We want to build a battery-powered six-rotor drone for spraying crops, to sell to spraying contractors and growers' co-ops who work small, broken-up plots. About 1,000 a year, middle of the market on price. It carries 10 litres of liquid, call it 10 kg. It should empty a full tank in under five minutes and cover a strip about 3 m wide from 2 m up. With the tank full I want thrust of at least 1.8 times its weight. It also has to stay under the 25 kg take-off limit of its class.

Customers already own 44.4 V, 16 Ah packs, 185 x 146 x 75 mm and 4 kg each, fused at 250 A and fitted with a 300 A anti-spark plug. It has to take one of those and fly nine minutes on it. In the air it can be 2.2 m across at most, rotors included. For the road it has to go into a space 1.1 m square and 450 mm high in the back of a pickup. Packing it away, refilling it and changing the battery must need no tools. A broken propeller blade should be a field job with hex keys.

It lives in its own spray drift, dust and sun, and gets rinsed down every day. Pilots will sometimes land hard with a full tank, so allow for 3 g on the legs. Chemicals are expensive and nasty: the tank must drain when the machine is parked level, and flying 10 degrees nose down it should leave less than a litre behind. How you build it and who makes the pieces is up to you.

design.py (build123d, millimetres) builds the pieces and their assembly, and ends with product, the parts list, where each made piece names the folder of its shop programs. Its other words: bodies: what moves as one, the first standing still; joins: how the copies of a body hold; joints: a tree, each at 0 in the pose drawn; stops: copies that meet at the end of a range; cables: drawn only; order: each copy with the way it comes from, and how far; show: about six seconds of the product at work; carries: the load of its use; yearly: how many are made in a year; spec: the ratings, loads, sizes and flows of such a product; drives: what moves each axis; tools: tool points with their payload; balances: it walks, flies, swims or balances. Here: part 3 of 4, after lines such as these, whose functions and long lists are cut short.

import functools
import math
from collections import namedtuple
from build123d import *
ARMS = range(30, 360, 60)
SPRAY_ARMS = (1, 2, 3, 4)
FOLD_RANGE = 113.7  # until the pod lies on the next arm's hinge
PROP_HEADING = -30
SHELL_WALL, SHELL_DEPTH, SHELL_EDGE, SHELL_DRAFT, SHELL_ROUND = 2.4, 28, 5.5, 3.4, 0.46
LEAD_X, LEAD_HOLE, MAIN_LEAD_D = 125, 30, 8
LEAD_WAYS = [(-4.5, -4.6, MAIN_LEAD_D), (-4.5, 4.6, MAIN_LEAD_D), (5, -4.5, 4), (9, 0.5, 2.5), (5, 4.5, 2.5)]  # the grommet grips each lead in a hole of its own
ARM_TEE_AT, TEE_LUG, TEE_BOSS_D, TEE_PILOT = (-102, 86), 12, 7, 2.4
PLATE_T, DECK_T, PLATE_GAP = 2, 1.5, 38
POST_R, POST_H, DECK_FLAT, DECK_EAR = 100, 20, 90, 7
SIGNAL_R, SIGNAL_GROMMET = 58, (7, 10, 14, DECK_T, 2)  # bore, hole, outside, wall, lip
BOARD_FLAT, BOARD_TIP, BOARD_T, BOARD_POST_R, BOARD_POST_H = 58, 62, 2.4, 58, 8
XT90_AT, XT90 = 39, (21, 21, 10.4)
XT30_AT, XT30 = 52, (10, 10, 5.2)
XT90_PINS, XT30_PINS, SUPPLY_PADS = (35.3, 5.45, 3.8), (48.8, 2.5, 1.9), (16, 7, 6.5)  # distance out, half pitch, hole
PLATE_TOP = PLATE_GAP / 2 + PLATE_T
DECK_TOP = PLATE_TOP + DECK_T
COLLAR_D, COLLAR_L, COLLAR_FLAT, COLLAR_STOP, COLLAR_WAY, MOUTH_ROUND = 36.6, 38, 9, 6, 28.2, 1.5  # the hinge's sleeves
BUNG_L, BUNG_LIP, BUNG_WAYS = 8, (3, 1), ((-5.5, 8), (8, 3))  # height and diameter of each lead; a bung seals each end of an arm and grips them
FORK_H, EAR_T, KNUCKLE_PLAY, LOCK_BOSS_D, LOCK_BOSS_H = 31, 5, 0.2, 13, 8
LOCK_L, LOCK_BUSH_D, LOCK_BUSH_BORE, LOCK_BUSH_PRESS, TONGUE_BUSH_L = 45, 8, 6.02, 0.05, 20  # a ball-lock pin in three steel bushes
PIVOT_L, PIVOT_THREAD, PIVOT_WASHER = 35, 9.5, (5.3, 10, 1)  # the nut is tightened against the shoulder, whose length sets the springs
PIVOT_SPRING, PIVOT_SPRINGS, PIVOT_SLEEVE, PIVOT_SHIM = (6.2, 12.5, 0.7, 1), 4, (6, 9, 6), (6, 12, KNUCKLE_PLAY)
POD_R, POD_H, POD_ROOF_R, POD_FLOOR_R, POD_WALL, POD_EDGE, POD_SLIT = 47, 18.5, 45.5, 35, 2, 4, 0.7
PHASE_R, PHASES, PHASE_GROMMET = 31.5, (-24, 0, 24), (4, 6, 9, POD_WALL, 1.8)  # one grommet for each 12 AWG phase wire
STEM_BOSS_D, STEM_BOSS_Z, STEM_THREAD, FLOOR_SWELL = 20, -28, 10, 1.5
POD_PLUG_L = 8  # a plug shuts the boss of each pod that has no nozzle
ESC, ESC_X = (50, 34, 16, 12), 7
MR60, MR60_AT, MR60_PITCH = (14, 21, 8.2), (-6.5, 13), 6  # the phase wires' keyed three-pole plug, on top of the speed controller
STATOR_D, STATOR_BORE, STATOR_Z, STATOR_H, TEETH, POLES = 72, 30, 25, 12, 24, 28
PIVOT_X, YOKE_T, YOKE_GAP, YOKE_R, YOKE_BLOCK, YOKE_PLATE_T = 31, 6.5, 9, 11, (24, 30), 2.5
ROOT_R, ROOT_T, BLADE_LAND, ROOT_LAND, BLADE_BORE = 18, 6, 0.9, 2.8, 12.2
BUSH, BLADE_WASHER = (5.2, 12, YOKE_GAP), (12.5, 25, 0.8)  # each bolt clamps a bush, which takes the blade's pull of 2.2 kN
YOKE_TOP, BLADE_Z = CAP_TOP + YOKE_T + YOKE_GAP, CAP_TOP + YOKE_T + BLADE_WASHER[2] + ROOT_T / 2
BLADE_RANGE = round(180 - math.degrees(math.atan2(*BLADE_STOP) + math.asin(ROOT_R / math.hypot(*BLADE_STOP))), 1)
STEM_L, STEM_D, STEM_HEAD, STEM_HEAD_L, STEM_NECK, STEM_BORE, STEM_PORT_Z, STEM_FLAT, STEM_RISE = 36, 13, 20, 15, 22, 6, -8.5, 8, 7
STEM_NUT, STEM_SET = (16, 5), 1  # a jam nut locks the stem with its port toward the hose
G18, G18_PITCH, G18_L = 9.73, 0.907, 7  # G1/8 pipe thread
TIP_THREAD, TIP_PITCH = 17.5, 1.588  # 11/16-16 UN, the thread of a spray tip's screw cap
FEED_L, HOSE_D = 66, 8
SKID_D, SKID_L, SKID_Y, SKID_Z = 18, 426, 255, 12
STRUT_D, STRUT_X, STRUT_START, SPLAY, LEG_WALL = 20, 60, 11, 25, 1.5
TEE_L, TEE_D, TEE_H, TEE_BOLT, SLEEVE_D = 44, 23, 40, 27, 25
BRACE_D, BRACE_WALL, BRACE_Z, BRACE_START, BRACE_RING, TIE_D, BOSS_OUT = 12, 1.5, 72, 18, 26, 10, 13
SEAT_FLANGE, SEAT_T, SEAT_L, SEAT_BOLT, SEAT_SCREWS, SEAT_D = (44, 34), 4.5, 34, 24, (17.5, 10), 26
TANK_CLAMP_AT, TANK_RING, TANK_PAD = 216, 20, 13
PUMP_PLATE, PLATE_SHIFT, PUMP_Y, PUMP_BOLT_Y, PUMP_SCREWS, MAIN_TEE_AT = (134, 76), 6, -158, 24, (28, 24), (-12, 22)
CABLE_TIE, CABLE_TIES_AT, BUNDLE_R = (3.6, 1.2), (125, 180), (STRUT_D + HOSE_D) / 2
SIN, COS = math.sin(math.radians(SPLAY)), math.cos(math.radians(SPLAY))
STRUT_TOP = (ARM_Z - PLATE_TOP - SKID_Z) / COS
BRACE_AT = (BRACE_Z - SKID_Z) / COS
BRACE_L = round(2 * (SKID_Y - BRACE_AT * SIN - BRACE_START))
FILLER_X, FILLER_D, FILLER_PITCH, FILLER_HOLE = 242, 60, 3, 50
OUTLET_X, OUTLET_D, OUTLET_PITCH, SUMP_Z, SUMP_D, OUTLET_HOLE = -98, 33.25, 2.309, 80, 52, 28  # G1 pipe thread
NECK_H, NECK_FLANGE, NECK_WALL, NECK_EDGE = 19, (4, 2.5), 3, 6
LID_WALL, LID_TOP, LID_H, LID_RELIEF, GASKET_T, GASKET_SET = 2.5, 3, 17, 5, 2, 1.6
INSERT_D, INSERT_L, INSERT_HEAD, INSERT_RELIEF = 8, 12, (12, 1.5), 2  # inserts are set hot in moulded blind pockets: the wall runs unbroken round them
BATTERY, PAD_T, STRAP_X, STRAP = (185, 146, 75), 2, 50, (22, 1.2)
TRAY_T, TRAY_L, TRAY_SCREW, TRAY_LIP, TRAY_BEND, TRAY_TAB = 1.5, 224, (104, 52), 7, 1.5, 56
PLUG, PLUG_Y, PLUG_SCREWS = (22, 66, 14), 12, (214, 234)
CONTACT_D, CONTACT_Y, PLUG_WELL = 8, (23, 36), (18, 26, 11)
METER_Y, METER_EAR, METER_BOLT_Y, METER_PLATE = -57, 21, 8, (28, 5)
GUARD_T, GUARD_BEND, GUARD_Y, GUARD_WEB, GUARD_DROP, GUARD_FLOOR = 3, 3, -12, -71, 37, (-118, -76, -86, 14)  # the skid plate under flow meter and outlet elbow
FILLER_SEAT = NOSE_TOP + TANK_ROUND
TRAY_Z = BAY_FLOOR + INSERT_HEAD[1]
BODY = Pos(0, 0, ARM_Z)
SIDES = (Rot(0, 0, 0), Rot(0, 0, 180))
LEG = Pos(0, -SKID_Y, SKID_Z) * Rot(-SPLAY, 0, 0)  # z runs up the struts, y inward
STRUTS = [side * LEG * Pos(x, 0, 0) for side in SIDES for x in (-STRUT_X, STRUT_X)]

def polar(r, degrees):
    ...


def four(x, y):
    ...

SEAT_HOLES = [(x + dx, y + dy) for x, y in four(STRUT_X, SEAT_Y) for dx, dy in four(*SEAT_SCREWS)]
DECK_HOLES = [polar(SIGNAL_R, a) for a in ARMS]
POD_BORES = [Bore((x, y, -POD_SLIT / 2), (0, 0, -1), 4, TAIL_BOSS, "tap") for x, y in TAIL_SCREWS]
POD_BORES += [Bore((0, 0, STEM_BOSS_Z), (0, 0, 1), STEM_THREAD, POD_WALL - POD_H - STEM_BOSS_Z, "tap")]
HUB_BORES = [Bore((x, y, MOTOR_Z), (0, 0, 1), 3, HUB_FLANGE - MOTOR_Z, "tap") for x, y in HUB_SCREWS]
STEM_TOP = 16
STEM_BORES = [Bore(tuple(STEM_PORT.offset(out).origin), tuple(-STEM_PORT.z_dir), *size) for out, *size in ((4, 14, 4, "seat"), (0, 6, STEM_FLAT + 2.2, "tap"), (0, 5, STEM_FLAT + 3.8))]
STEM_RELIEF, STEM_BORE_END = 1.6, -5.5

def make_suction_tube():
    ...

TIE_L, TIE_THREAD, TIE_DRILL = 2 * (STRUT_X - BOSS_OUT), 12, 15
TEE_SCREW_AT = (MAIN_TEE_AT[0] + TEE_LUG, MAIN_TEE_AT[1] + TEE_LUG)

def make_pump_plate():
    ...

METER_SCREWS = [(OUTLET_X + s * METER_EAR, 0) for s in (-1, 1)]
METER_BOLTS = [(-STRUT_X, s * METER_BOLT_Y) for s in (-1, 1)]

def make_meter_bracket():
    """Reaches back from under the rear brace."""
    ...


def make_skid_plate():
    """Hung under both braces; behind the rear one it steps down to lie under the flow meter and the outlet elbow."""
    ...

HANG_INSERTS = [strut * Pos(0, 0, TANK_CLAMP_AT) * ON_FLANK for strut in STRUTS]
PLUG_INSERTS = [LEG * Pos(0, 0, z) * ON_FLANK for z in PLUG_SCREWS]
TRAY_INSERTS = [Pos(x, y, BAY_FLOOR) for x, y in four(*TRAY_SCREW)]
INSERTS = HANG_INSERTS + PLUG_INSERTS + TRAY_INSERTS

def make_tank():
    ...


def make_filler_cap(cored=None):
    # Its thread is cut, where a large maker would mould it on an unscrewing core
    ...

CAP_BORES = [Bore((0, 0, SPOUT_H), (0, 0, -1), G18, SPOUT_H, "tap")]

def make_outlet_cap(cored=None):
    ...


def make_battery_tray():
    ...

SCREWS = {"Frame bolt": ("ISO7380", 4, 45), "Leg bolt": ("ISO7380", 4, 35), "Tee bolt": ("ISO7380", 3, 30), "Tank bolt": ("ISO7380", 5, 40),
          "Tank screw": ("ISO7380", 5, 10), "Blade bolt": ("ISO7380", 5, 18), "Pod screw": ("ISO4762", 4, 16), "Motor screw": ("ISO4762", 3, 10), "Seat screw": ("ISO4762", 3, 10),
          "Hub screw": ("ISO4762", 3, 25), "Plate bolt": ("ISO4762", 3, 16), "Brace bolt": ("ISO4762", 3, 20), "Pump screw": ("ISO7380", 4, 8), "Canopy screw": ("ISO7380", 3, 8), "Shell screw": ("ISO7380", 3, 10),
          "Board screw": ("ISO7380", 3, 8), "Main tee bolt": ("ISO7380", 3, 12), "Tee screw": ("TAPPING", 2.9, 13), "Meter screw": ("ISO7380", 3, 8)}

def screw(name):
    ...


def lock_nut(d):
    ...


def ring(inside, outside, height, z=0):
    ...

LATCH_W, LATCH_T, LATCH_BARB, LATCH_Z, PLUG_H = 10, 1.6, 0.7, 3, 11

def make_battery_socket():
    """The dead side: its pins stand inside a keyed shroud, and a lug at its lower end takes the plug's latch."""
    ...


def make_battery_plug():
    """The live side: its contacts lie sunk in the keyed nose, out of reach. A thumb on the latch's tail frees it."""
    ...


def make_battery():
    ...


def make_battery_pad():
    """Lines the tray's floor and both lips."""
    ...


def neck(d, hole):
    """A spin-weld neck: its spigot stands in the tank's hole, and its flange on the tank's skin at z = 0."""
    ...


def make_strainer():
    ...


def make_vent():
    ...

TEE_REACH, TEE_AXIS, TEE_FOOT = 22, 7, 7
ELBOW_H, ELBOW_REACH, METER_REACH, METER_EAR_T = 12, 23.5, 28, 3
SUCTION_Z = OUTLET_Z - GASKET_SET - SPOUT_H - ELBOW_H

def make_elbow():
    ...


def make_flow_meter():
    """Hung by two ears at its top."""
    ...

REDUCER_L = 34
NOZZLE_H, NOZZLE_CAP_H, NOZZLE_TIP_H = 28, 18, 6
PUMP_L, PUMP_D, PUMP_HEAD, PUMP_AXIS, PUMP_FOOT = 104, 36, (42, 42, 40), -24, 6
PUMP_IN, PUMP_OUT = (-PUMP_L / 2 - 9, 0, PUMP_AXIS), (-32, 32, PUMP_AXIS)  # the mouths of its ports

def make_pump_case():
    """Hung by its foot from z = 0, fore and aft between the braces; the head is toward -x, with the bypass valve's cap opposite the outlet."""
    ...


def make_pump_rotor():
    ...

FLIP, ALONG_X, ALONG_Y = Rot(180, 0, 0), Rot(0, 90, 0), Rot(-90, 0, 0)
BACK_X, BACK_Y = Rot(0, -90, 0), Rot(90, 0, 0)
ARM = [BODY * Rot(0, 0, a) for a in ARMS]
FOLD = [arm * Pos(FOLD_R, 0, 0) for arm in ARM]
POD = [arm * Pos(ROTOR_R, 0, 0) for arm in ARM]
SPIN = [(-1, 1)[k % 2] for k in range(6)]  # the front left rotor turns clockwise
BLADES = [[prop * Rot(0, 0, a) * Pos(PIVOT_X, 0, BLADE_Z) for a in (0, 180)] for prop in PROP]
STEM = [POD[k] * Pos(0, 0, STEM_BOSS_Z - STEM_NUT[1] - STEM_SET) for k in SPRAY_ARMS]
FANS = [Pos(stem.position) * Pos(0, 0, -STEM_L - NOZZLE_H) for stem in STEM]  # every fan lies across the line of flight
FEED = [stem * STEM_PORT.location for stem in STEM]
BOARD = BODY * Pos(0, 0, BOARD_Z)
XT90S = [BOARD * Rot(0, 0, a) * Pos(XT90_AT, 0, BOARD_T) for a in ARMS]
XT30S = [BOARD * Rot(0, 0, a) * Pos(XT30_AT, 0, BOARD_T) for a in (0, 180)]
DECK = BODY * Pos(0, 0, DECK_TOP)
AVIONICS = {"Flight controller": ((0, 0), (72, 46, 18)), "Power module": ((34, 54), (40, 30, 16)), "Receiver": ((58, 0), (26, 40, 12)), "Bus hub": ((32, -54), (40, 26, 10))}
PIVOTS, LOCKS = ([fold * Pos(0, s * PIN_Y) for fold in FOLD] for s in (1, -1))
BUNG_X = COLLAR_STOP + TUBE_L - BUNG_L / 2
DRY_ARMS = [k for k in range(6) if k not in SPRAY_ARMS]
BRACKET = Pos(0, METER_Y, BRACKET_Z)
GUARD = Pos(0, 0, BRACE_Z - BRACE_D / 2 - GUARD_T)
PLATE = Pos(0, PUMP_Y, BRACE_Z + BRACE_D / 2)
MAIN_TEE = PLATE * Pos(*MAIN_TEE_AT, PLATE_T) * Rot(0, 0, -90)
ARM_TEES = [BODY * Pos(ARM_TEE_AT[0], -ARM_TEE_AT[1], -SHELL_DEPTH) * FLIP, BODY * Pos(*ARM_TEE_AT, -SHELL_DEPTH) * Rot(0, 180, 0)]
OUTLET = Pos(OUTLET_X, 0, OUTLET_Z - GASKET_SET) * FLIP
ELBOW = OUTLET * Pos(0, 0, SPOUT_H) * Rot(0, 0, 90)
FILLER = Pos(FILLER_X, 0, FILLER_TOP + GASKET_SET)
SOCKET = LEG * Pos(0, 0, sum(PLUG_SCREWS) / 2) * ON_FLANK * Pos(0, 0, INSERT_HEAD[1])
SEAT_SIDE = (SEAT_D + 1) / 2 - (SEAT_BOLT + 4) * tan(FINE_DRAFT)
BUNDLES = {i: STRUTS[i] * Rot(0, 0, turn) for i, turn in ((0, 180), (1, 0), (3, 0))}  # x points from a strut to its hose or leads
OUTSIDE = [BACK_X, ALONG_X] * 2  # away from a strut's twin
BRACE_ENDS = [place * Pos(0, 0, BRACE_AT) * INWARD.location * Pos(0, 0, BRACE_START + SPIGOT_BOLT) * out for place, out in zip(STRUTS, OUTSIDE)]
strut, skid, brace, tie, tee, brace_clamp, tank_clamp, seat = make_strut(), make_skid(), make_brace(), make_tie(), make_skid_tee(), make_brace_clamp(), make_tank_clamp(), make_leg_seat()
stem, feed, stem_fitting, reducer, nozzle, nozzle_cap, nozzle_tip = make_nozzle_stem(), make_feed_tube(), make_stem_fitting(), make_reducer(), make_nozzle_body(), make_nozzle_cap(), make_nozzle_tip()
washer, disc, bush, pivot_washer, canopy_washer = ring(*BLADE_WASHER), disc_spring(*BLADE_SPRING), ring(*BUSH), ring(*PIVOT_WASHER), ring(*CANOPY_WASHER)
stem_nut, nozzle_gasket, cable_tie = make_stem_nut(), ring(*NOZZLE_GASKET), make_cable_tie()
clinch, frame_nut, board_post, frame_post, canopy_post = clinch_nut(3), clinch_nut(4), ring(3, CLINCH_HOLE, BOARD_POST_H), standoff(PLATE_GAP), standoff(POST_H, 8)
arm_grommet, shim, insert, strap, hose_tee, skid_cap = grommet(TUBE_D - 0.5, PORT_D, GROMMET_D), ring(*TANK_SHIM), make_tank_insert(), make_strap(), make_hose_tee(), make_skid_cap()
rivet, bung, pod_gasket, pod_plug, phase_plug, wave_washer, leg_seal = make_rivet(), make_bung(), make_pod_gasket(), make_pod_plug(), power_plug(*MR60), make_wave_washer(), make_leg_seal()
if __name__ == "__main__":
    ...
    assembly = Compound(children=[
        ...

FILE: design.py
        *[place * Pos(0, 0, z) * washer for pair in BLADES for place in pair for z in (-ROOT_T / 2 - BLADE_WASHER[2], ROOT_T / 2)],  # Blade washer
        *[place * Pos(0, 0, ROOT_T / 2 + BLADE_WASHER[2]) * disc for pair in BLADES for place in pair],  # Blade spring
        *[place * Pos(0, 0, -ROOT_T / 2 - BLADE_WASHER[2]) * bush for pair in BLADES for place in pair],  # Blade bush
        *[place * Pos(0, 0, YOKE_TOP + YOKE_PLATE_T - BLADE_Z) * screw("Blade bolt") for pair in BLADES for place in pair],  # Blade bolt

        *[place * stem for place in STEM],  # Nozzle stem
        *[place * Pos(0, 0, STEM_SET) * stem_nut for place in STEM],  # Stem nut
        *[place * stem_fitting for place in FEED],  # Stem fitting
        *[place * Pos(0, 0, 2) * feed for place in FEED],  # Feed tube
        *[place * Pos(0, 0, FEED_L - 13) * reducer for place in FEED],  # Reducer
        *[place * Pos(0, 0, -STEM_L) * nozzle for place in STEM],  # Nozzle body
        *[place * Pos(0, 0, -STEM_L - G18_L - 1) * nozzle_gasket for place in STEM],  # Nozzle gasket
        *[place * nozzle_cap for place in FANS],  # Nozzle cap
        *[place * nozzle_tip for place in FANS],  # Nozzle tip

        *[place * strut for place in STRUTS],  # Strut
        *[place * Pos(0, 0, STRUT_TOP) * seat for place in STRUTS],  # Leg seat
        *[place * Pos(0, 0, STRUT_TOP) * Rot(SPLAY, 0, 0) * leg_seal for place in STRUTS],  # Leg seal
        *[BODY * Pos(x, y, -PLATE_TOP - SEAT_T) * FLIP * screw("Seat screw") for x, y in SEAT_HOLES],  # Seat screw
        *[place * Pos(0, 0, STRUT_TOP - SEAT_BOLT) * out * Pos(0, 0, SEAT_SIDE) * screw("Leg bolt") for place, out in zip(STRUTS, OUTSIDE)],  # Seat bolt
        *[place * Pos(0, 0, STRUT_TOP - SEAT_BOLT) * out * FLIP * Pos(0, 0, SEAT_SIDE) * lock_nut(4) for place, out in zip(STRUTS, OUTSIDE)],  # Seat nut
        *[place * tee for place in STRUTS],  # Skid tee
        *[place * Pos(0, -SLEEVE_D / 2, z) * BACK_Y * screw("Tee bolt") for place in STRUTS for z in (0, TEE_BOLT)],  # Tee bolt
        *[place * Pos(0, SLEEVE_D / 2, z) * ALONG_Y * lock_nut(3) for place in STRUTS for z in (0, TEE_BOLT)],  # Tee nut
        *[side * LEG * Pos(-SKID_L / 2, 0, 0) * ALONG_X * skid for side in SIDES],  # Skid
        *[side * LEG * end * Pos(0, 0, -SKID_L / 2) * skid_cap for side in SIDES for end in (ALONG_X, BACK_X)],  # Skid cap
        *[place * Pos(0, 0, BRACE_AT) * brace_clamp for place in STRUTS],  # Brace clamp
        *[Pos(x, BRACE_L / 2, BRACE_Z) * BACK_Y * brace for x in (-STRUT_X, STRUT_X)],  # Brace
        *[end * Pos(0, 0, BRACE_D / 2) * screw("Brace bolt") for end in BRACE_ENDS],  # Brace bolt
        *[end * FLIP * Pos(0, 0, BRACE_D / 2) * lock_nut(3) for end in BRACE_ENDS],  # Brace nut
        *[side * LEG * Pos(-TIE_L / 2, 0, BRACE_AT) * ALONG_X * tie for side in SIDES],  # Tie
        *[place * Pos(0, 0, BRACE_AT) * out * Pos(0, 0, BOSS_OUT) * screw("Leg bolt") for place, out in zip(STRUTS, OUTSIDE)],  # Tie bolt
        *[place * Pos(0, 0, TANK_CLAMP_AT) * tank_clamp for place in STRUTS],  # Tank clamp
        *[place * Pos(0, 0, INSERT_HEAD[1]) * shim for place in HANG_INSERTS],  # Tank shim
        *[place * Pos(0, -BOSS_OUT, TANK_CLAMP_AT) * BACK_Y * screw("Tank bolt") for place in STRUTS],  # Tank bolt
        *[place * Pos(0, 0, z) * cable_tie for place in BUNDLES.values() for z in CABLE_TIES_AT],  # Cable tie

        PLATE * make_pump_plate(),  # Pump plate-1
        *[PLATE * Pos(x, y, -BRACE_D) * FLIP * screw("Plate bolt") for x, y in four(STRUT_X, PUMP_BOLT_Y)],  # Plate bolt
        *[PLATE * Pos(x, y, PLATE_T) * clinch for x, y in four(STRUT_X, PUMP_BOLT_Y)],  # Plate nut
        PLATE * make_pump_case(),  # Pump case-1
        PLATE * make_pump_rotor(),  # Pump rotor-1
        *[PLATE * Pos(x, y, PLATE_T) * screw("Pump screw") for x, y in four(*PUMP_SCREWS)],  # Pump screw
        *[place * hose_tee for place in (MAIN_TEE, *ARM_TEES)],  # Hose tee
        PLATE * Pos(*TEE_SCREW_AT, PLATE_T + TEE_FOOT) * screw("Main tee bolt"),  # Main tee bolt-1
        PLATE * Pos(*TEE_SCREW_AT, 0) * FLIP * clinch,  # Main tee nut-1
        *[place * Pos(s * TEE_LUG, TEE_LUG, TEE_FOOT) * screw("Tee screw") for place, s in zip(ARM_TEES, (1, -1))],  # Tee screw

        Pos() * make_tank(),  # Tank-1
        *[place * insert for place in INSERTS],  # Tank insert
        Pos(FILLER_X, 0, FILLER_SEAT) * neck(FILLER_D, FILLER_HOLE),  # Filler neck-1
        Pos(OUTLET_X, 0, SUMP_Z) * FLIP * neck(OUTLET_D, OUTLET_HOLE),  # Outlet neck-1
        FILLER * make_filler_cap(),  # Filler cap-1
        FILLER * ring(FILLER_HOLE - 2, FILLER_D + 1, GASKET_T, -GASKET_T),  # Filler gasket-1
        FILLER * make_vent(),  # Vent valve-1
        OUTLET * make_outlet_cap(),  # Outlet cap-1
        OUTLET * FLIP * make_strainer(),  # Strainer-1
        ELBOW * make_elbow(),  # Outlet elbow-1
        Pos(OUTLET_X, METER_Y + 12, SUCTION_Z) * ALONG_Y * make_suction_tube(),  # Suction tube-1
        Pos(OUTLET_X, METER_Y, SUCTION_Z) * make_flow_meter(),  # Flow meter-1
        BRACKET * make_meter_bracket(),  # Meter bracket-1
        *[BRACKET * Pos(x, y, PLATE_T) * clinch for x, y in METER_SCREWS],  # Meter nut
        *[BRACKET * Pos(x, y, -METER_EAR_T) * FLIP * screw("Meter screw") for x, y in METER_SCREWS],  # Meter screw
        *[BRACKET * Pos(x, y, 0) * FLIP * screw("Brace bolt") for x, y in METER_BOLTS],  # Bracket bolt
        *[BRACKET * Pos(x, y, PLATE_T + BRACE_D) * lock_nut(3) for x, y in METER_BOLTS],  # Bracket nut
        GUARD * make_skid_plate(),  # Skid plate-1
        *[GUARD * Pos(x, GUARD_Y, 0) * FLIP * screw("Brace bolt") for x in (-STRUT_X, STRUT_X)],  # Guard bolt
        *[GUARD * Pos(x, GUARD_Y, GUARD_T + BRACE_D) * lock_nut(3) for x in (-STRUT_X, STRUT_X)],  # Guard nut
        Pos(0, 0, TRAY_Z) * make_battery_tray(),  # Battery tray-1
        *[place * Pos(0, 0, INSERT_HEAD[1] + TRAY_T) * screw("Tank screw") for place in TRAY_INSERTS],  # Tray screw
        Pos(0, 0, TRAY_Z + TRAY_T) * make_battery_pad(),  # Battery pad-1
        Pos(0, 0, TRAY_Z + TRAY_T + PAD_T) * make_battery(),  # Battery-1
        *[Pos(x, 0, TRAY_Z) * strap for x in (-STRAP_X, STRAP_X)],  # Battery strap
        SOCKET * make_battery_socket(),  # Battery socket-1
        SOCKET * make_battery_plug(),  # Battery plug-1
        *[place * Pos(0, 0, INSERT_HEAD[1] + 2.5) * screw("Tank screw") for place in PLUG_INSERTS],  # Socket screw
    ])


# ================ The product ================
def one(name, k):
    return f"{name}-{k + 1}"


def some(name, k, per):
    """The copies of a piece on arm or leg k, where each has so many."""
    return [one(name, k * per + i) for i in range(per)]


def every(name, count):
    return some(name, 0, count)


def point(place, *at):
    return [round(v, 2) for v in (place * Pos(*at)).position]


def way(place, *along):
    return [round(v, 5) for v in ((place * Pos(*along)).position - place.position).normalized()]


def thread(male, d, pitch, start, end):
    return {"male": male, "d": d, "pitch": pitch, "from": list(start), "to": list(end)}


def tapped(bores, pitches={3: 0.5, 4: 0.7, 6: 1, 10: 1, G18: G18_PITCH}):
    return [thread(False, b.d, pitches[b.d], b.at, Vector(b.at) + Vector(b.along) * b.depth) for b in bores if b.kind == "tap"]


def made(folder, material, finish, **more):
    return {"folder": folder, "material": material, "finish": finish, **more}


def bought(name, material, finish, grams, **more):
    return {"bought": name, "material": material, "finish": finish, "grams": grams, **more}


def standard(name, finish="stainless steel"):
    kind, d, length = SCREWS[name]
    return {"bought": f"{kind} {'' if kind == 'TAPPING' else 'M'}{d}x{length}", "finish": finish}


def blade(k, i):
    return one("Blade CW" if SPIN[k] < 0 else "Blade CCW", k // 2 * 2 + i)


ALU, NYLON, BLACK, ANODISED, CAST = "aluminium 6061-T6", "PA6-GF30", "#1c1b22 plastic", "#26242e anodised aluminium", "#23212b paint"
PUMP = "brushless motor 44.4 V 110 W with driver and diaphragm pump head, 5 L/min open, 0.35 MPa, bypass relief valve set to 0.5 MPa, IP67"
NOZZLE = "spray nozzle G1/8 with anti-drip valve, strainer, screw cap and 110-015 flat-fan tip, 0.64 L/min at 0.35 MPa"
CONNECTOR = "anti-spark battery connector 300 A, 2 poles, shrouded, keyed and latched, right-angled"
MOTOR = "frameless brushless outrunner motor 7212, 24 slots, 28 magnets, 180 KV, 44.4 V, 2200 W peak"
PIECES = {
    "Canopy": made("canopy", "ASA", "white plastic"),
    "Lower shell": made("lower_shell", "ASA", "white plastic"),
    "Bottom plate": made("bottom_plate", ALU, ANODISED),
    "Top plate": made("top_plate", ALU, ANODISED),
    "Deck": made("deck", ALU, ANODISED),
    "Arm clamp": made("arm_clamp", "aluminium A380", "aluminium"),
    "Power board": made("power_board", "FR4", "green"),
    "Root tube": made("arm_tube", ALU, ANODISED),
    "Outer tube": made("arm_tube", ALU, ANODISED),
    "Hinge root": made("hinge_root", NYLON, BLACK),
    "Hinge tongue": made("hinge_tongue", NYLON, BLACK),
    "Blade keeper": made("blade_keeper", "rubber EPDM", "black rubber"),
    "Pod top": made("pod_top", "aluminium A380", CAST),
    "Pod bottom": made("pod_bottom", "aluminium A380", CAST, threads=tapped(POD_BORES)),
    "Pod gasket": made("pod_gasket", "foam", "black rubber"),
    "Stator hub": made("stator_hub", ALU, "aluminium", threads=tapped(HUB_BORES)),
    "Bearing spacer": made("bearing_spacer", ALU, "aluminium"),
    "Motor shaft": made("motor_shaft", "stainless steel 303", "stainless steel"),
    "Rotor cap": made("rotor_cap", ALU, ANODISED),
    "Propeller hub": made("propeller_hub", ALU, ANODISED),
    "Hub plate": made("hub_plate", ALU, ANODISED),
    "Blade CW": made("blade_cw", NYLON, "#55586a plastic"),
    "Blade CCW": made("blade_ccw", NYLON, "#55586a plastic"),

    "Nozzle stem": made("nozzle_stem", ALU, ANODISED, threads=tapped(STEM_BORES) + [thread(True, STEM_THREAD, 1, (0, 0, 2), (0, 0, STEM_TOP)),
                                                                                    thread(True, G18, G18_PITCH, (0, 0, -STEM_L - STEM_RELIEF), (0, 0, -STEM_L - G18_L))]),
    "Strut": made("strut", ALU, ANODISED),
    "Skid": made("skid", ALU, ANODISED),
    "Brace": made("brace", ALU, ANODISED),
    "Tie": made("tie", ALU, ANODISED),
    "Leg seat": made("leg_seat", NYLON, BLACK),
    "Skid tee": made("skid_tee", NYLON, BLACK),
    "Brace clamp": made("brace_clamp", NYLON, BLACK),
    "Tank clamp": made("tank_clamp", NYLON, BLACK),
    "Pump plate": made("pump_plate", ALU, ANODISED),
    "Meter bracket": made("meter_bracket", ALU, ANODISED),
    "Tank": made("tank", "HDPE", "white plastic"),
    "Filler cap": made("filler_cap", "PP", "#6e2a3c plastic", threads=[thread(False, FILLER_D, FILLER_PITCH, (0, 0, -LID_H), (0, 0, -LID_RELIEF))]),
    "Outlet cap": made("outlet_cap", "PP", BLACK, threads=[thread(False, OUTLET_D, OUTLET_PITCH, (0, 0, -LID_H), (0, 0, -LID_RELIEF))] + tapped(CAP_BORES)),
    "Battery tray": made("battery_tray", "aluminium 5052-H32", ANODISED),
    "Skid plate": made("skid_plate", "aluminium 5052-H32", ANODISED),

    # Every screw that ends in a tapped hole, post or clinch nut is set with threadlocker, which is not drawn
    # A bolt that crosses a tube is a shear pin: it is only nipped up, and its lock nut or threadlocker keeps it.
    **{name: standard(name) for name in ("Frame bolt", "Motor screw", "Canopy screw", "Shell screw", "Board screw", "Tee screw", "Main tee bolt", "Pump screw", "Meter screw")},
    **{name: standard(name, "blackened stainless steel") for name in ("Tee bolt", "Tank bolt", "Blade bolt", "Pod screw", "Seat screw", "Hub screw", "Plate bolt", "Brace bolt")},
    **{name: standard("Leg bolt", "blackened stainless steel") for name in ("Seat bolt", "Tie bolt")},
    "Bracket bolt": standard("Brace bolt", "blackened stainless steel"),
    "Guard bolt": standard("Brace bolt", "blackened stainless steel"),
    **{name: standard("Tank screw") for name in ("Tray screw", "Socket screw")},
    **{name: {"bought": f"ISO10511 M{d}", "finish": "blackened stainless steel"} for name, d in (("Seat nut", 4), ("Pivot nut", 5), ("Tee nut", 3), ("Brace nut", 3), ("Bracket nut", 3), ("Guard nut", 3))},
    "Frame nut": {"bought": "CLINCH M4"},
    **{name: {"bought": "CLINCH M3"} for name in ("Clinch nut", "Plate nut", "Main tee nut", "Meter nut")},
    "Board post": {"bought": f"STANDOFF M3x{BOARD_POST_H}"},
    "Pivot washer": {"bought": "ISO7089 M5", "finish": "blackened stainless steel"},
    "Canopy washer": {"bought": "NYLON M3", "finish": "white plastic"},
    "Stem nut": {"bought": "ISO4035 M10x1", "finish": "blackened stainless steel"},
    "Bearing outer": {"bought": "BEARING 6900"},
    "Bearing inner": {"bought": "BEARING 6900"},
    "Frame post": bought("hexagon standoff M3 x 38, female-female, aluminium", "aluminium", "aluminium", 2.6,
                         threads=[thread(False, 3, 0.5, (0, 0, 0), (0, 0, 8)), thread(False, 3, 0.5, (0, 0, PLATE_GAP), (0, 0, PLATE_GAP - 8))]),
    "Canopy post": bought("male-female hexagon standoff M3 x 20 + 8, aluminium", "aluminium", "aluminium", 1.4,
                          threads=[thread(True, 3, 0.5, (0, 0, -0.75), (0, 0, -8)), thread(False, 3, 0.5, (0, 0, POST_H), (0, 0, POST_H - 8))]),
    "Pivot screw": bought("shoulder screw 6 x 35, M5, ISO 7379, stainless", "stainless steel", "blackened stainless steel", 11.5, threads=[thread(True, 5, 0.8, (0, 0, -PIVOT_L), (0, 0, -PIVOT_L - PIVOT_THREAD))]),
    "Pivot spring": bought("disc spring DIN 2093 A, 12.5 x 6.2 x 0.7, stainless, 660 N", "stainless spring steel", "stainless steel", 0.51, flexible=True),
    "Pivot sleeve": bought("spacer sleeve 6 x 9 x 6, stainless", "stainless steel", "stainless steel", 1.6),
    "Pivot shim": bought("shim ring DIN 988 6 x 12 x 0.2, stainless", "stainless spring steel", "stainless steel", 0.13),
    "Lock pin": bought("ball-lock pin 6 x 40 with push button, nylon T-handle 46 long, stainless, 16 kN in double shear", "stainless steel", BLACK, 16),
    **{name: bought(f"press-in bush 6 x 8 x {length}, hardened stainless", "stainless steel 420", "stainless steel", round(0.17 * length, 1))
       for name, length in (("Upper bush", EAR_T), ("Tongue bush", TONGUE_BUSH_L), ("Lower bush", EAR_T + LOCK_BOSS_H))},
    "Hinge rivet": bought("closed-end blind rivet 4 x 9.5, dome head, aluminium, grip 3 to 5", "aluminium", ANODISED, 0.6, set=True),
    "Arm bung": bought("slit sealing insert 28 x 8 with two lips, for two cables of 8 and 3, EPDM 40 Shore A", "rubber EPDM", "black rubber", 5),
    "Pod plug": bought("taper screw plug DIN 906 M10 x 1, stainless, with sealant", "stainless steel", "blackened stainless steel", 3.9, threads=[thread(True, STEM_THREAD, 1, (0, 0, 0), (0, 0, -POD_PLUG_L))]),
    "Wave washer": bought("wave spring washer 10.2 x 13.5 x 0.2, free height 1.2, 25 N at 0.8, stainless", "stainless spring steel", "stainless steel", 0.1, flexible=True),
    "Inner spacer": bought("bearing spacer sleeve 10.2 x 13 x 11, 0.04 under length, aluminium", "aluminium", "aluminium", 1.5),
    "Leg seal": bought("polyurethane sealant, from a cartridge", "polyurethane", "black rubber", 1.2),
    "Tank shim": bought("shim washer 5.3 x 15 x 2, stainless", "stainless steel", "stainless steel", 2.4),
    "Circlip": bought("shaft circlip DIN 471 10 x 1, groove 9.6 x 1.1, stainless", "stainless spring steel", "stainless steel", 0.43, flexible=True),
    "Blade washer": bought("ptfe shim washer 12.5 x 25 x 0.8", "ptfe", "white plastic", 0.65),
    "Blade spring": bought("disc spring DIN 2093 C, 25 x 12.2 x 0.7, stainless, 600 N", "stainless spring steel", "stainless steel", 2.1, flexible=True),
    "Blade bush": bought("spacer sleeve 5.2 x 12 x 9, stainless", "stainless steel", "stainless steel", 6.5),
    "Cable tie": bought("cable tie 3.6 x 140, nylon, 180 N", "nylon", BLACK, 0.6, flexible=True),
    "Nozzle gasket": bought("flat gasket 6 x 9.5 x 1.25, rubber FKM", "rubber FKM", "black rubber", 0.1),
    "Arm grommet": bought("rubber grommet for a 36 mm hole, 36 x 29.5, 2.5 mm panel, EPDM", "rubber EPDM", "black rubber", 4),
    "Lead grommet": bought("slit multi-cable grommet for a 30 mm hole, 2 x 8, 4 and 2 x 2.5, 2.5 mm panel, EPDM", "rubber EPDM", "black rubber", 5),
    "Deck grommet": bought("rubber grommet for a 10 mm hole, 10 x 7, 1.5 mm panel, EPDM", "rubber EPDM", "black rubber", 0.4),
    "Phase grommet": bought("rubber grommet for a 6 mm hole, 6 x 4, 2 mm panel, silicone", "silicone", "black rubber", 0.2),
    "Battery pad": bought("self-adhesive anti-slip foam sheet 2 mm, EPDM, cut to the tray", "foam", "black rubber", 7),
    "Skid cap": bought("rubber tube ferrule for 18 mm tube, EPDM", "rubber EPDM", "black rubber", 5),
    "Stator": bought(MOTOR, "electrical steel", "copper", 235),
    "Magnet ring": bought(MOTOR, "steel", "#23212b paint", 98),
    "Speed controller": bought("FOC speed controller 44.4 V, 80 A a phase, supply limited to 50 A, current reported by CAN, potted, IP67, with MR60 socket and coiled leads", "aluminium", "dark grey paint", 75),
    "Phase plug": bought("MR60 cable plug, 3 poles, keyed, 60 A", "nylon", "yellow plastic", 4),
    "Motor socket": bought("XT90PW board socket, 2 poles, 90 A", "nylon", "yellow plastic", 7),
    "Motor plug": bought("XT90 cable plug, 2 poles, 90 A", "nylon", "yellow plastic", 7),
    "Small socket": bought("XT30PW board socket, 2 poles, 30 A", "nylon", "yellow plastic", 1.2),
    "Small plug": bought("XT30 cable plug, 2 poles, 30 A", "nylon", "yellow plastic", 1),
    "Arm fuse": bought("surface-mount board fuse 60 A, 75 V DC", "nylon", "white plastic", 2),
    "Flight controller": bought("flight controller 5 V 3 W with inertial unit and barometer", "aluminium", "dark grey paint", 87),
    "Power module": bought("power module 44.4 V to 5 V 3 A with voltage sensing", "aluminium", "dark grey paint", 35),
    "Receiver": bought("radio receiver 2.4 GHz 5 V 1 W with built-in aerials", "ABS", BLACK, 17),
    "Bus hub": bought("CAN bus hub 5 V, 6 ports", "ABS", BLACK, 14),
    "Satellite receiver": bought("GNSS receiver with compass 5 V 0.5 W, on a plastic foot", "ABS", "light grey plastic", 33),
    "Battery": bought("lithium polymer battery pack 12S 44.4 V 16 Ah 25C with protection board, 250 A fuse, thermistor and leads", "lithium polymer", "#2f7fd6 plastic", 4000),
    "Battery strap": bought("hook-and-loop battery strap 22 x 500", "fabric", "#1d2a55 fabric", 11, flexible=True),
    "Battery socket": bought(f"{CONNECTOR}, screw-down socket with pins", "nylon", BLACK, 34),
    "Battery plug": bought(f"{CONNECTOR}, cable plug with sunk contacts", "nylon", BLACK, 32),
    "Tank insert": bought("knurled heat-set insert M5 x 12 with collar, for soft plastics, hole 8, stainless", "stainless steel", "stainless steel", 3.7,
                          threads=[thread(False, 5, 0.8, (0, 0, INSERT_HEAD[1]), (0, 0, INSERT_HEAD[1] - INSERT_L))]),
    "Filler neck": bought("spin-weld tank neck, 60 x 3 male thread, HDPE", "HDPE", "white plastic", 24, threads=[thread(True, FILLER_D, FILLER_PITCH, (0, 0, NECK_FLANGE[1]), (0, 0, NECK_H))]),
    "Outlet neck": bought("spin-weld tank neck, G1 male thread, HDPE", "HDPE", "white plastic", 11, threads=[thread(True, OUTLET_D, OUTLET_PITCH, (0, 0, NECK_FLANGE[1]), (0, 0, NECK_H))]),
    "Filler gasket": bought("flat gasket 48 x 61 x 2, rubber FKM", "rubber FKM", "black rubber", 5),
    "Vent valve": bought("push-in tank vent valve for a 6 mm hole, rubber FKM", "rubber FKM", "black rubber", 0.7),
    "Strainer": bought("gasket strainer for G1, rubber FKM with 50-mesh stainless screen", "rubber FKM", "black rubber", 4),
    "Outlet elbow": bought("push-in elbow G1/8, 8 mm tube, 10 bar, with sealing ring", "acetal", BLACK, 14, threads=[thread(True, G18, G18_PITCH, (0, 0, 0), (0, 0, -6))]),
    "Suction tube": bought("polyurethane tube 8 x 5.5, cut to 40", "polyurethane", "#e8e6dc plastic", 1.3),
    "Feed tube": bought("polyurethane tube 6 x 4, cut to 66", "polyurethane", "#e8e6dc plastic", 1.2),
    "Flow meter": bought("turbine flow meter 5 V, 0.3 to 6 L/min, push-in ports for 8 mm tube, two fixing ears", "acetal", BLACK, 34),
    "Hose tee": bought("push-in tee for 8 mm tube, 10 bar, with fixing lugs", "acetal", BLACK, 12),
    "Stem fitting": bought("push-in fitting M6, 6 mm tube, straight, 10 bar, with sealing ring", "acetal", "#d8d8d0 plastic", 6, threads=[thread(True, 6, 1, (0, 0, 0), (0, 0, -5))]),
    "Reducer": bought("push-in reducer, 8 to 6 mm tube, 10 bar", "acetal", BLACK, 5),
    "Nozzle body": bought(NOZZLE, "acetal", BLACK, 20, threads=[thread(False, G18, G18_PITCH, (0, 0, 0), (0, 0, -G18_L - 1)), thread(True, TIP_THREAD, TIP_PITCH, (0, 0, -NOZZLE_H), (0, 0, -NOZZLE_H - 10))]),
    "Nozzle cap": bought(NOZZLE, "acetal", "#2fbf8a plastic", 6, threads=[thread(False, TIP_THREAD, TIP_PITCH, (0, 0, -1), (0, 0, -12))]),
    "Nozzle tip": bought(NOZZLE, "stainless steel", "#9fe0c4 plastic", 4),
    "Pump case": bought(PUMP, "PA6-GF30", "#23212b plastic", 300, threads=[thread(False, 4, 0.7, (x, y, 0), (x, y, -PUMP_FOOT)) for x, y in four(*PUMP_SCREWS)]),
    "Pump rotor": bought(PUMP, "steel", "steel", 90),
}

# ---- Bodies, joints and joins
LOCK_OUT = LOCK_L - EAR_T + 1  # lifted so far, a lock pin is clear of the tongue
RPM, PUMP_RPM = 6200, 3500
BODIES, JOINTS, STOPS, DRIVES, JOINS = {"frame": ["Bottom plate-1"]}, [], [], [], []


def stowed(k):
    """A rotor turned across its arm, with both blades folded back along it."""
    return {f"rotor {k + 1}": SPIN[k] * (ARMS[k] + 90 - PROP_HEADING) % 360, f"blade {k + 1}a": 90, f"blade {k + 1}b": -90}


for k in range(6):
    arm, rotor, fold = f"arm {k + 1}", f"rotor {k + 1}", f"fold {k + 1}"
    spray = [one(name, SPRAY_ARMS.index(k)) for name in ("Nozzle stem", "Stem nut", "Stem fitting", "Feed tube", "Reducer", "Nozzle body", "Nozzle gasket", "Nozzle cap", "Nozzle tip")] if k in SPRAY_ARMS else [one("Pod plug", DRY_ARMS.index(k))]
    BODIES[arm] = [one(name, k) for name in ("Outer tube", "Hinge tongue", "Tongue bush", "Blade keeper", "Pod top", "Pod bottom", "Pod gasket", "Speed controller", "Phase plug", "Stator hub", "Stator", "Bearing spacer")]
    BODIES[arm] += [one("Hinge rivet", 2 * k + 1), one("Arm bung", 2 * k + 1), *some("Phase grommet", k, 3), *some("Pod screw", k, 4), *some("Motor screw", k, 4), *some("Bearing outer", k, 2), *spray]
    BODIES[f"lock {k + 1}"] = [one("Lock pin", k)]
    BODIES[rotor] = [one(name, k) for name in ("Rotor cap", "Motor shaft", "Circlip", "Wave washer", "Inner spacer", "Magnet ring", "Propeller hub", "Hub plate")]
    BODIES[rotor] += [*some("Bearing inner", k, 2), *some("Hub screw", k, 4), *some("Blade bolt", k, 2), *some("Blade bush", k, 2), *some("Blade spring", k, 2), *some("Blade washer", k, 4)]
    # The lock pin holds an arm straight, and the pivot's springs hold it folded; a disc spring presses each blade between its washers.
    JOINTS += [{"name": f"lock {k + 1}", "type": "slide", "on": "frame", "moves": f"lock {k + 1}", "at": point(LOCKS[k], 0, 0, 0), "axis": [0, 0, 1], "range": [0, LOCK_L + 1], "comes_out": True, "holds_by": "hand"},
               {"name": fold, "type": "hinge", "on": "frame", "moves": arm, "at": point(PIVOTS[k], 0, 0, 0), "axis": [0, 0, 1], "range": [0, FOLD_RANGE],
                "after": {**stowed(k), **stowed((k + 1) % 6), f"lock {k + 1}": LOCK_OUT}, "holds_by": [one("Pivot sleeve", k), one("Hinge tongue", k)]},
               {"name": rotor, "type": "hinge", "on": arm, "moves": rotor, "at": point(POD[k], 0, 0, STATOR_Z), "axis": [0, 0, SPIN[k]]}]
    # Where the next arm is already folded, the pod goes one degree further and meets that hinge's root half
    STOPS += [{"joint": f"lock {k + 1}", "at": 0, "between": [one("Lock pin", k), one("Hinge root", k)]},
              {"joint": fold, "at": 0, "between": [one("Hinge tongue", k), one("Hinge root", k)]},
              {"joint": fold, "at": FOLD_RANGE, "between": [one("Pod top", k), one("Hinge tongue", (k + 1) % 6)]}]
    DRIVES += [{"joint": rotor, "by": [one("Stator", k), one("Magnet ring", k)], "rated": 1.6, "peak": 3.3, "speed": RPM * 6, "brake": False}]
    for i, name in enumerate((f"blade {k + 1}a", f"blade {k + 1}b")):
        BODIES[name] = [blade(k, i)]
        JOINTS += [{"name": name, "type": "hinge", "on": rotor, "moves": name, "at": point(BLADES[k][i], 0, 0, 0), "axis": [0, 0, 1], "range": [-BLADE_RANGE, BLADE_RANGE],
                    "holds_by": [one("Blade washer", 4 * k + 2 * i + 1), blade(k, i)]}]
        STOPS += [{"joint": name, "at": s * BLADE_RANGE, "between": [blade(k, i), one("Propeller hub", k)]} for s in (-1, 1)]
    JOINS += [[one(a, k), one(b, k), how] for a, b, how in (
        ("Hinge root", "Root tube", "glue"), ("Hinge tongue", "Outer tube", "glue"), ("Blade keeper", "Outer tube", "press"), ("Pod gasket", "Pod bottom", "glue"),
        ("Upper bush", "Hinge root", "press"), ("Lower bush", "Hinge root", "press"), ("Tongue bush", "Hinge tongue", "press"), ("Phase plug", "Speed controller", "press"),
        ("Arm grommet", "Root tube", "press"), ("Speed controller", "Pod bottom", "glue"), ("Stator", "Stator hub", "glue"), ("Magnet ring", "Rotor cap", "glue"),
        ("Motor shaft", "Rotor cap", "press"), ("Circlip", "Motor shaft", "snap"), ("Motor plug", "Motor socket", "press"))]
    JOINS += [[one(name, k), "Power board-1", "solder"] for name in ("Motor socket", "Arm fuse")] + [[copy, one("Pod top", k), "snap"] for copy in some("Phase grommet", k, 3)]
    JOINS += [[ring_, one("Stator hub", k), "press"] for ring_ in some("Bearing outer", k, 2)]
    JOINS += [[one(piece, 2 * k + i), one(tube_, k), how] for i, tube_ in enumerate(("Root tube", "Outer tube")) for piece, how in (("Arm bung", "press"), ("Hinge rivet", "stake"))]
# The outlet cap unscrews too, to clean the strainer, but has no joint here
BODIES |= {"pump shaft": ["Pump rotor-1"], "filler cap": ["Filler cap-1", "Vent valve-1", "Filler gasket-1"]}
JOINTS += [{"name": "pump", "type": "hinge", "on": "frame", "moves": "pump shaft", "at": point(PLATE, 0, 0, PUMP_AXIS), "axis": [1, 0, 0]},
           {"name": "filler cap", "type": "screw", "on": "frame", "moves": "filler cap", "at": point(FILLER, 0, 0, 0), "axis": [0, 0, 1], "pitch": FILLER_PITCH, "range": [0, 360 * LID_H / FILLER_PITCH], "comes_out": True}]
DRIVES += [{"joint": "pump", "by": ["Pump case-1", "Pump rotor-1"], "rated": 0.2, "peak": 0.35, "speed": PUMP_RPM * 6, "brake": False}]
JOINS += [[copy, "Bottom plate-1", "press"] for copy in every("Clinch nut", 16) + every("Frame nut", 24) + every("Board post", 4)]
# The avionics stand on adhesive foam tape, which is not drawn
ON_DECK = [f"{name}-1" for name in (*AVIONICS, "Satellite receiver")]
JOINS += [[copy, "Deck-1", "glue"] for copy in ON_DECK]
# The tank's inserts are pressed in hot
JOINS += [[copy, "Tank-1", "press"] for copy in every("Tank insert", len(INSERTS))]
JOINS += [[one("Leg seal", i), one("Leg seat", i), "glue"] for i in range(4)] + [[copy, "Meter bracket-1", "press"] for copy in every("Meter nut", 2)]
JOINS += [join for i in range(2) for join in ([one("Small socket", i), "Power board-1", "solder"], [one("Small plug", i), one("Small socket", i), "press"])]
JOINS += [join for i in range(4) for join in ([one("Feed tube", i), one("Stem fitting", i), "press"], [one("Feed tube", i), one("Reducer", i), "press"],
                                              [one("Skid cap", i), one("Skid", i // 2), "press"], [one("Plate nut", i), "Pump plate-1", "press"])]
JOINS += [["Suction tube-1", "Outlet elbow-1", "press"], ["Suction tube-1", "Flow meter-1", "press"], ["Vent valve-1", "Filler cap-1", "snap"], ["Battery plug-1", "Battery socket-1", "snap"],
          ["Filler neck-1", "Tank-1", "weld"], ["Outlet neck-1", "Tank-1", "weld"], ["Lead grommet-1", "Lower shell-1", "snap"], ["Main tee nut-1", "Pump plate-1", "press"], ["Filler gasket-1", "Filler cap-1", "press"]]
JOINS += [[copy, "Deck-1", "snap"] for copy in every("Deck grommet", len(DECK_HOLES))] + [["Battery pad-1", "Battery tray-1", "glue"]]
# The straps close by hook and loop, and open for every change of battery
JOINS += [[strap_, held, "tie"] for strap_ in every("Battery strap", 2) for held in ("Battery-1", "Battery tray-1")]
JOINS += [[copy, one("Strut", i), "tie"] for k, i in enumerate(BUNDLES) for copy in some("Cable tie", k, 2)]


# ---- Cables and hoses
def route(d, finish, *stations):
    """Each station is a body, a place, and a point and a heading in that place."""
    return {"d": d, "finish": finish, "through": [[body, point(place, *at), way(place, *heading)] for body, place, at, heading in stations]}


def fixed(at, heading, place=Pos()):
    return "frame", place, at, heading


def coil(body, place, start, side):
    """Two set turns in an arm tube, from its top (1) or bottom (-1). Held by the bungs, they pay out up to 50 mm for the fold, and spring back to draw the lead in again."""
    turns = [(start + COIL_L * i / 8, *polar(side * LANE, 90 + 90 * i)) for i in range(9)]
    return [(body, place, (x, y, z), (COIL_L / (4 * math.pi), -z, y) if 0 < i < 8 else X) for i, (x, y, z) in enumerate(turns)]


def tied(strut, x, y):
    """A run up a strut, through both of its ties."""
    return [fixed((x, y, z), Z, BUNDLES[strut]) for z in CABLE_TIES_AT]


X, Y, Z, BACK, NEAR, SINK = (1, 0, 0), (0, 1, 0), (0, 0, 1), (-1, 0, 0), (0, -1, 0), (0, 0, -1)
LANE, COIL_L, SHARE, HOSE, SLEEVE, CABLES = 8, 190, 1.7, "#eeece2 plastic", "black rubber", []
PHASE_Z, PHASE_LANES, PHASE_TURN = POD_WALL - POD_H + ESC[2] + MR60[2] / 2, (30, 34.5, 39), -50
for k in range(6):
    arm, entry = f"arm {k + 1}", ESC_X - ESC[0] / 2
    through = lambda body, s, z: [(body, FOLD[k], (s * BUNG_X + x, 0, z), X) for x in (-BUNG_L / 2, BUNG_L / 2)]
    inside = lambda side, z: [*through("frame", -1, z), *coil("frame", FOLD[k], -COLLAR_L - COIL_L, side), *coil(arm, FOLD[k], COLLAR_L, side), *through(arm, 1, z)]
    (power_z, power_d), (signal_z, signal_d) = BUNG_WAYS
    CABLES += [route(power_d, SLEEVE, fixed((1.6 * XT90[0], 0, XT90[2] / 2), X, XT90S[k]), *inside(-1, power_z), (arm, POD[k], (entry, 0, power_z), X))]
    end = 23 if ARMS[k] % 180 == 90 else 42.6
    CABLES += [route(signal_d, "grey plastic", fixed((end, SHARE, DECK_TOP + 14), X, ARM[k]), fixed((SIGNAL_R, SHARE, PLATE_TOP + 1), SINK, ARM[k]), fixed((SIGNAL_R + 14, 0, signal_z), X, ARM[k]),
                     *inside(1, signal_z), (arm, POD[k], (entry + 0.6, 8, power_z + 1), X))]
    # Each phase wire loops half round the pod to its plug, with slack enough to part the halves and pull it.
    for i, (turn, lane, colour) in enumerate(zip(PHASES, PHASE_LANES, ("red plastic", "blue plastic", SLEEVE))):
        down = [(arm, POD[k], (*polar(PHASE_R, turn), z), SINK) for z in (STATOR_Z - 3, POD_H - POD_WALL - 1)]
        round_ = [(arm, POD[k], (*polar(lane, a), PHASE_Z), (*polar(1, a - 90), 0)) for a in (*PHASES[:i][::-1], PHASE_TURN)]
        x = MR60_AT[0] + (1 - i) * MR60_PITCH
        bend = (polar(lane, PHASE_TURN)[0] - x) / (1 + polar(1, PHASE_TURN)[0])
        centre = polar(lane - bend, PHASE_TURN)
        CABLES += [route(PHASE_GROMMET[0], colour, *down, *round_, (arm, POD[k], (centre[0], centre[1] - bend, PHASE_Z), BACK), (arm, POD[k], (x, centre[1], PHASE_Z), Y),
                         (arm, POD[k], (x, MR60_AT[1] - 1.6 * MR60[0], PHASE_Z), Y))]
# The battery's leads lie close together, and cross once on their way to the board, so that their fields cancel at the compass.
for s, colour, contact, (x, y, d) in zip((-1, 1), (SLEEVE, "red plastic"), CONTACT_Y[::-1], LEAD_WAYS):
    half = d / 2 + 0.2
    CABLES += [route(d, colour, fixed((half * s, PLUG_Y + PLUG[1] / 2, PLUG[2] + PLUG_H / 2), Y, SOCKET), fixed((half * s, -118, 270), Y), fixed((half * s, -BATTERY[1] / 2, 258), Y)),
               route(d, colour, fixed((PLUG[0] / 2, contact, PLUG[2] / 2), X, SOCKET), fixed((62, -119, 249 - half * s), (1, 0.7, 0.1)), fixed((LEAD_X + x, -36, 250 - half * s), Y),
                     *[fixed((LEAD_X + x, y, z), Z, BODY) for z in (-SHELL_DEPTH - 4, -PLATE_TOP - 2)], fixed((POST_R - 1, 7.6 * s, 2), (-1, 0, 0.15), BODY),
                     fixed((72, 0, 8 + half * s), (-1, -0.4 * s, 0.2), BODY), fixed((42, -SUPPLY_PADS[1] * s, 13), BACK, BODY), fixed((SUPPLY_PADS[0], -SUPPLY_PADS[1] * s, BOARD_T), SINK, BOARD))]
FROM_PUMP = lambda z: [fixed((PUMP_L / 2, 0, PUMP_AXIS + z), X, PLATE), fixed((78 - z / 2, PUMP_Y - 20, 66), (0.1, -0.7, 0.7))]
TO_CONTROLLER = lambda k, y: [fixed((SIGNAL_R, -SHARE, PLATE_TOP), Z, ARM[k]), fixed((36, y, DECK_TOP + 9), BACK, BODY)]
for (way_x, way_y, d), colour, start, (x, y), lane, ends in (
        (LEAD_WAYS[2], SLEEVE, FROM_PUMP(5), (12, 0), 0, [fixed((123, -15, -6), (-0.8, -0.6, 0.1), BODY), fixed((94, -13, -8), (-1, 0.4, -0.1), BODY), fixed((1.6 * XT30[0], 0, XT30[2] / 2), BACK, XT30S[0])]),
        (LEAD_WAYS[4], "grey plastic", FROM_PUMP(-5), (15.6, -1.4), 8, [fixed((108, 16, 3), BACK, BODY), fixed((72, 19, 4), (-1, 0.3, 0), BODY), *TO_CONTROLLER(0, 14)]),
        (LEAD_WAYS[3], "grey plastic", [fixed((OUTLET_X + 15, METER_Y, SUCTION_Z + 4), X), fixed((20, -66, 50), (1, -0.2, 0.1)), fixed((78, -125, 66), (0.1, -1, 0.2))], (15.6, 1.4), 4,
         [fixed((108, -16, 8), BACK, BODY), fixed((72, -19, 4), (-1, -0.3, 0), BODY), *TO_CONTROLLER(5, -14)])):
    CABLES += [route(d, colour, *start, *tied(1, x, y), fixed((x + 4, y, 226), Z, BUNDLES[1]), fixed((114 + lane, -105, 252), (0.5, 1, 0)), fixed((LEAD_X + way_x, -30, 260 - lane), Y),
                     *[fixed((LEAD_X + way_x, way_y, z), Z, BODY) for z in (-SHELL_DEPTH - 5, -18)], *ends)]
CABLES += [route(3.5, SLEEVE, fixed((1.6 * XT30[0], 0, XT30[2] / 2), X, XT30S[1]), fixed((-82, 10, 1), (0, 0.8, 0.6), BODY), fixed((-62, 23, 6), (1, 0.2, 0.05), BODY), fixed((-14, 51, 7), (1, 0.6, 0), BODY),
                 fixed((SIGNAL_R, -SHARE, PLATE_TOP), Z, ARM[1]), fixed((14, SIGNAL_R, DECK_TOP + 11), X, BODY))]
CABLES += [route(3, "grey plastic", fixed(a, heading, DECK), fixed(b, heading, DECK)) for a, b, heading in (
    ((-44, 0, 14.5), (-36, 0, 14.5), X), ((45, 0, 6), (36, 0, 6), BACK), ((22, 39, 6), (22, 23, 6), NEAR), ((22, -41, 6), (22, -23, 6), Y))]
CABLES += [route(HOSE_D, HOSE, fixed((OUTLET_X, METER_Y - METER_REACH, SUCTION_Z), NEAR), fixed((OUTLET_X + 2, PUMP_Y + 30, 47), (0.1, -1, 0.2)), fixed(PUMP_IN, X, PLATE)),
           route(HOSE_D, HOSE, fixed(PUMP_OUT, Y, PLATE), fixed((2, 68, -17), (1, 0, 0.25), PLATE), fixed((36, 47, 9), (0, -1, 0.2), PLATE), fixed((0, TEE_REACH, TEE_AXIS), NEAR, MAIN_TEE))]
for strut, tee_, start, y in ((0, ARM_TEES[0], [fixed((TEE_REACH, 0, TEE_AXIS), X, MAIN_TEE), fixed((-36, -180, 89), (-1, -0.1, 0.1)), fixed((-66, -186, 100), (-0.7, -0.4, 0.6))], -142),
                              (3, ARM_TEES[1], [fixed((-TEE_REACH, 0, TEE_AXIS), BACK, MAIN_TEE), fixed((-48, -55, 80), Y), fixed((-48, 120, 80), Y), fixed((-66, 186, 92), (-0.5, 0.6, 0.5))], 142)):
    CABLES += [route(HOSE_D, HOSE, *start, *tied(strut, BUNDLE_R, 0), fixed((BUNDLE_R + 4, 0, 214), (0.15, 0, 1), BUNDLES[strut]),
                     fixed((-92, y, 250), (-0.35, -0.35 * y / abs(y), 0.85)), fixed((0, TEE_REACH, TEE_AXIS), NEAR, tee_))]
for feed_, k in zip(FEED, SPRAY_ARMS):
    s = 1 if ARMS[k] < 180 else -1
    tee_at = lambda x: (ARM_TEE_AT[0] + x * TEE_REACH, s * ARM_TEE_AT[1], -SHELL_DEPTH - TEE_AXIS)
    start = [fixed(tee_at(1), X, BODY), fixed((-38, s * (ARM_TEE_AT[1] + 1), -36), X, BODY), fixed((135, 0, -36), X, ARM[k])] if ARMS[k] % 180 == 90 else [fixed(tee_at(-1), BACK, BODY)]
    CABLES += [route(HOSE_D, HOSE, *start, fixed((250, 0, -32), X, ARM[k]), (f"arm {k + 1}", feed_, (0, 0, FEED_L - 13 + REDUCER_L), SINK))]


# ---- Order of assembly
def put(copies, heading=Z, travel=40, place=Pos()):
    return {"put": [copies] if isinstance(copies, str) else copies, "from": way(place, *heading), "travel": travel}


def steer(copies, *moves):
    """A way in of several straight moves, told from the place outward."""
    return {"put": [copies] if isinstance(copies, str) else copies, "path": [[round(v, 3) for v in move] for move in moves]}


def group(name, first, *steps):
    return {"group": name, "steps": [{"put": [first] if isinstance(first, str) else first}, *steps]}


def bearing(k, i):
    return [one("Bearing outer", 2 * k + i), one("Bearing inner", 2 * k + i)]


def hinge_half(name, k, i):
    """A hinge half bonded and riveted on its tube."""
    return [put(one(name, k), (1 - 2 * i, 0, 0), 45, ARM[k]), put(one("Hinge rivet", 2 * k + i), NEAR, 15, ARM[k])]


def whole_arm(k):
    """An arm built on the bench. The controller's leads go through both tubes, plugs first, before the pod is shut."""
    return [group(f"bell {k + 1}", one("Rotor cap", k), put(one("Motor shaft", k)), put(one("Magnet ring", k), SINK), put(one("Wave washer", k), SINK)),
            group(f"motor {k + 1}", one("Stator hub", k), put(bearing(k, 1), SINK, 30), put([one("Bearing spacer", k), one("Inner spacer", k)], SINK, 30), put(bearing(k, 0), SINK, 15), put(one("Stator", k), Z, 25),
                  put(f"@bell {k + 1}"), put(one("Circlip", k), SINK, 8)),
            group(f"pod {k + 1}", one("Pod top", k), put(some("Phase grommet", k, 3), Z, 8), put(f"@motor {k + 1}", Z, 20), put(some("Motor screw", k, 4), SINK, 25)),
            group(f"controller {k + 1}", one("Pod bottom", k), put(one("Speed controller", k), Z, 25), put(one("Pod gasket", k), Z, 15), put(one("Phase plug", k), NEAR, 12, ARM[k])),
            group(f"outer {k + 1}", one("Outer tube", k), *hinge_half("Hinge tongue", k, 1), put(one("Tongue bush", k), Z, 30), put(one("Blade keeper", k), X, 110, ARM[k])),
            group(f"arm {k + 1}", one("Root tube", k), put(one("Arm grommet", k), BACK, 80, ARM[k]), *hinge_half("Hinge root", k, 0), put(one("Upper bush", k), Z, 12), put(one("Lower bush", k), SINK, 18),
                  put(one("Pivot shim", k), X, 20, ARM[k]), put(f"@outer {k + 1}", X, 25, ARM[k]), put(one("Pivot sleeve", k), Z, 12), *[put(copy, Z, 10) for copy in some("Pivot spring", k, PIVOT_SPRINGS)],
                  put(one("Pivot screw", k), Z, 50), put(one("Pivot washer", k), SINK, 15), put(one("Pivot nut", k), SINK, 15), put(one("Lock pin", k), Z, 50), put(one("Arm bung", 2 * k + 1), X, 15, ARM[k]),
                  steer(f"@pod {k + 1}", (0, 0, 6), (*polar(90, ARMS[k]), 0)), put(f"@controller {k + 1}", SINK, 35), put(some("Pod screw", k, 4), Z, 15))]


def arch(near, far, brace_):
    """Two struts with their fittings, joined by a brace."""
    legs = [group(f"leg {i + 1}", one("Strut", i), put(one("Brace clamp", i), SINK, 80, STRUTS[i]), put(one("Tank clamp", i), Z, 120, STRUTS[i]), put(one("Leg seat", i), Z, 50, STRUTS[i])) for i in (near, far)]
    return [*legs, group(f"arch {brace_ + 1}", one("Brace", brace_), put(f"@leg {near + 1}", NEAR), put(f"@leg {far + 1}", Y),
                         *[put(one(name, i), heading, 25, BRACE_ENDS[i]) for i in (near, far) for name, heading in (("Brace bolt", Z), ("Brace nut", SINK))])]


ORDER = [{"put": ["Bottom plate-1"]}, put(every("Clinch nut", 16), Z, 10), put(every("Frame nut", 24) + every("Board post", 4), SINK, 12),
         group("board", "Power board-1", put(every("Arm fuse", 6), SINK, 12), put(every("Motor socket", 6) + every("Small socket", 2), Z, 15),
               *[put(one("Small plug", i), X, 10, XT30S[i]) for i in range(2)]),
         put("@board"), put(every("Board screw", 4), Z, 15), put([one("Arm clamp", 2 * k) for k in range(6)])]
for k in range(6):
    ORDER += [*whole_arm(k), put(f"@arm {k + 1}"), *[steer(copy, (*polar(out, ARMS[k]), 0), (0, 0, 50)) for copy, out in ((one("Motor plug", k), 10), (one("Arm bung", 2 * k), -BUNG_L - 1))]]
ORDER += [put([one("Arm clamp", 2 * k + 1) for k in range(6)]), put(every("Frame post", 6), Z, 50), put("Top plate-1"), put(every("Frame bolt", 24), Z, 55),
          group("shell", "Lower shell-1", put("Lead grommet-1", SINK, 12), put(["Hose tee-2", "Hose tee-3"], SINK, 20), put(every("Tee screw", 2), SINK, 20)),
          put("@shell", SINK), put(every("Shell screw", 6), SINK, 20), *arch(0, 3, 0), *arch(1, 2, 1)]
GEAR = [put("Tie-1", X, 10), put("Tie-2", X, 10), put("@arch 2", X, 40)]
for i in range(4):
    GEAR += [put(one("Tie bolt", i), Z, 40, STRUTS[i] * OUTSIDE[i])]
for s in range(2):
    legs_, frame = (2 * s, 2 * s + 1), SIDES[s] * LEG
    ORDER += [group(f"skid {s + 1}", one("Skid", s), *[step for i, end in zip(legs_, (BACK, X)) for step in (
        put(one("Skid tee", i), end, 190, frame), put(one("Tee bolt", 2 * i), NEAR, 35, frame), put(one("Tee nut", 2 * i), Y, 12, frame), put(one("Skid cap", i), end, 25, frame))])]
    GEAR += [put(f"@skid {s + 1}", SINK, 40, frame), put([one("Tee bolt", 2 * i + 1) for i in legs_], NEAR, 35, frame), put([one("Tee nut", 2 * i + 1) for i in legs_], Y, 12, frame)]
ORDER += [group("pump", "Pump plate-1", put("Main tee nut-1", SINK, 12), put(every("Plate nut", 4), Z, 12), put("Hose tee-1", Z, 20), put("Main tee bolt-1", Z, 20)),
          group("gear", "@arch 1", *GEAR, steer("@pump", (0, 0, 10), (0, 27, 50), (0, 100, 0), (250, 0, 0)), put(every("Plate bolt", 4), SINK, 25),
                put(["Pump case-1", "Pump rotor-1"], SINK, 25), put(every("Pump screw", 4), Z, 15)), put("@gear", SINK),
          *[steer([one("Seat screw", i) for i, (x, y) in enumerate(SEAT_HOLES) if s * y > 0], (0, 0, -20), (0, s * 250, 0)) for s in (-1, 1)]]
for i in range(4):
    ORDER += [put(one("Seat bolt", i), Z, 40, STRUTS[i] * OUTSIDE[i]), put(one("Seat nut", i), SINK, 12, STRUTS[i] * OUTSIDE[i])]
ORDER += [{"put": every("Leg seal", 4), "in_place": "poured"}, put(every("Pod plug", len(DRY_ARMS)), SINK, 12)]
for i, feed_ in enumerate(FEED):
    ORDER += [group(f"stem {i + 1}", one("Nozzle stem", i), put(one("Stem nut", i), Z, 20)), put(f"@stem {i + 1}", SINK, 15),
              put(one("Stem fitting", i), Z, 10, feed_), put(one("Feed tube", i), Z, 25, feed_), put(one("Reducer", i), Z, 20, feed_),
              group(f"nozzle {i + 1}", [one(name, i) for name in ("Nozzle body", "Nozzle cap", "Nozzle tip")], put(one("Nozzle gasket", i), Z, 12)), put(f"@nozzle {i + 1}", SINK, 15)]
OFF_FLANK = (0, -30 * COS, 30 * SIN), (0, -150, -40)
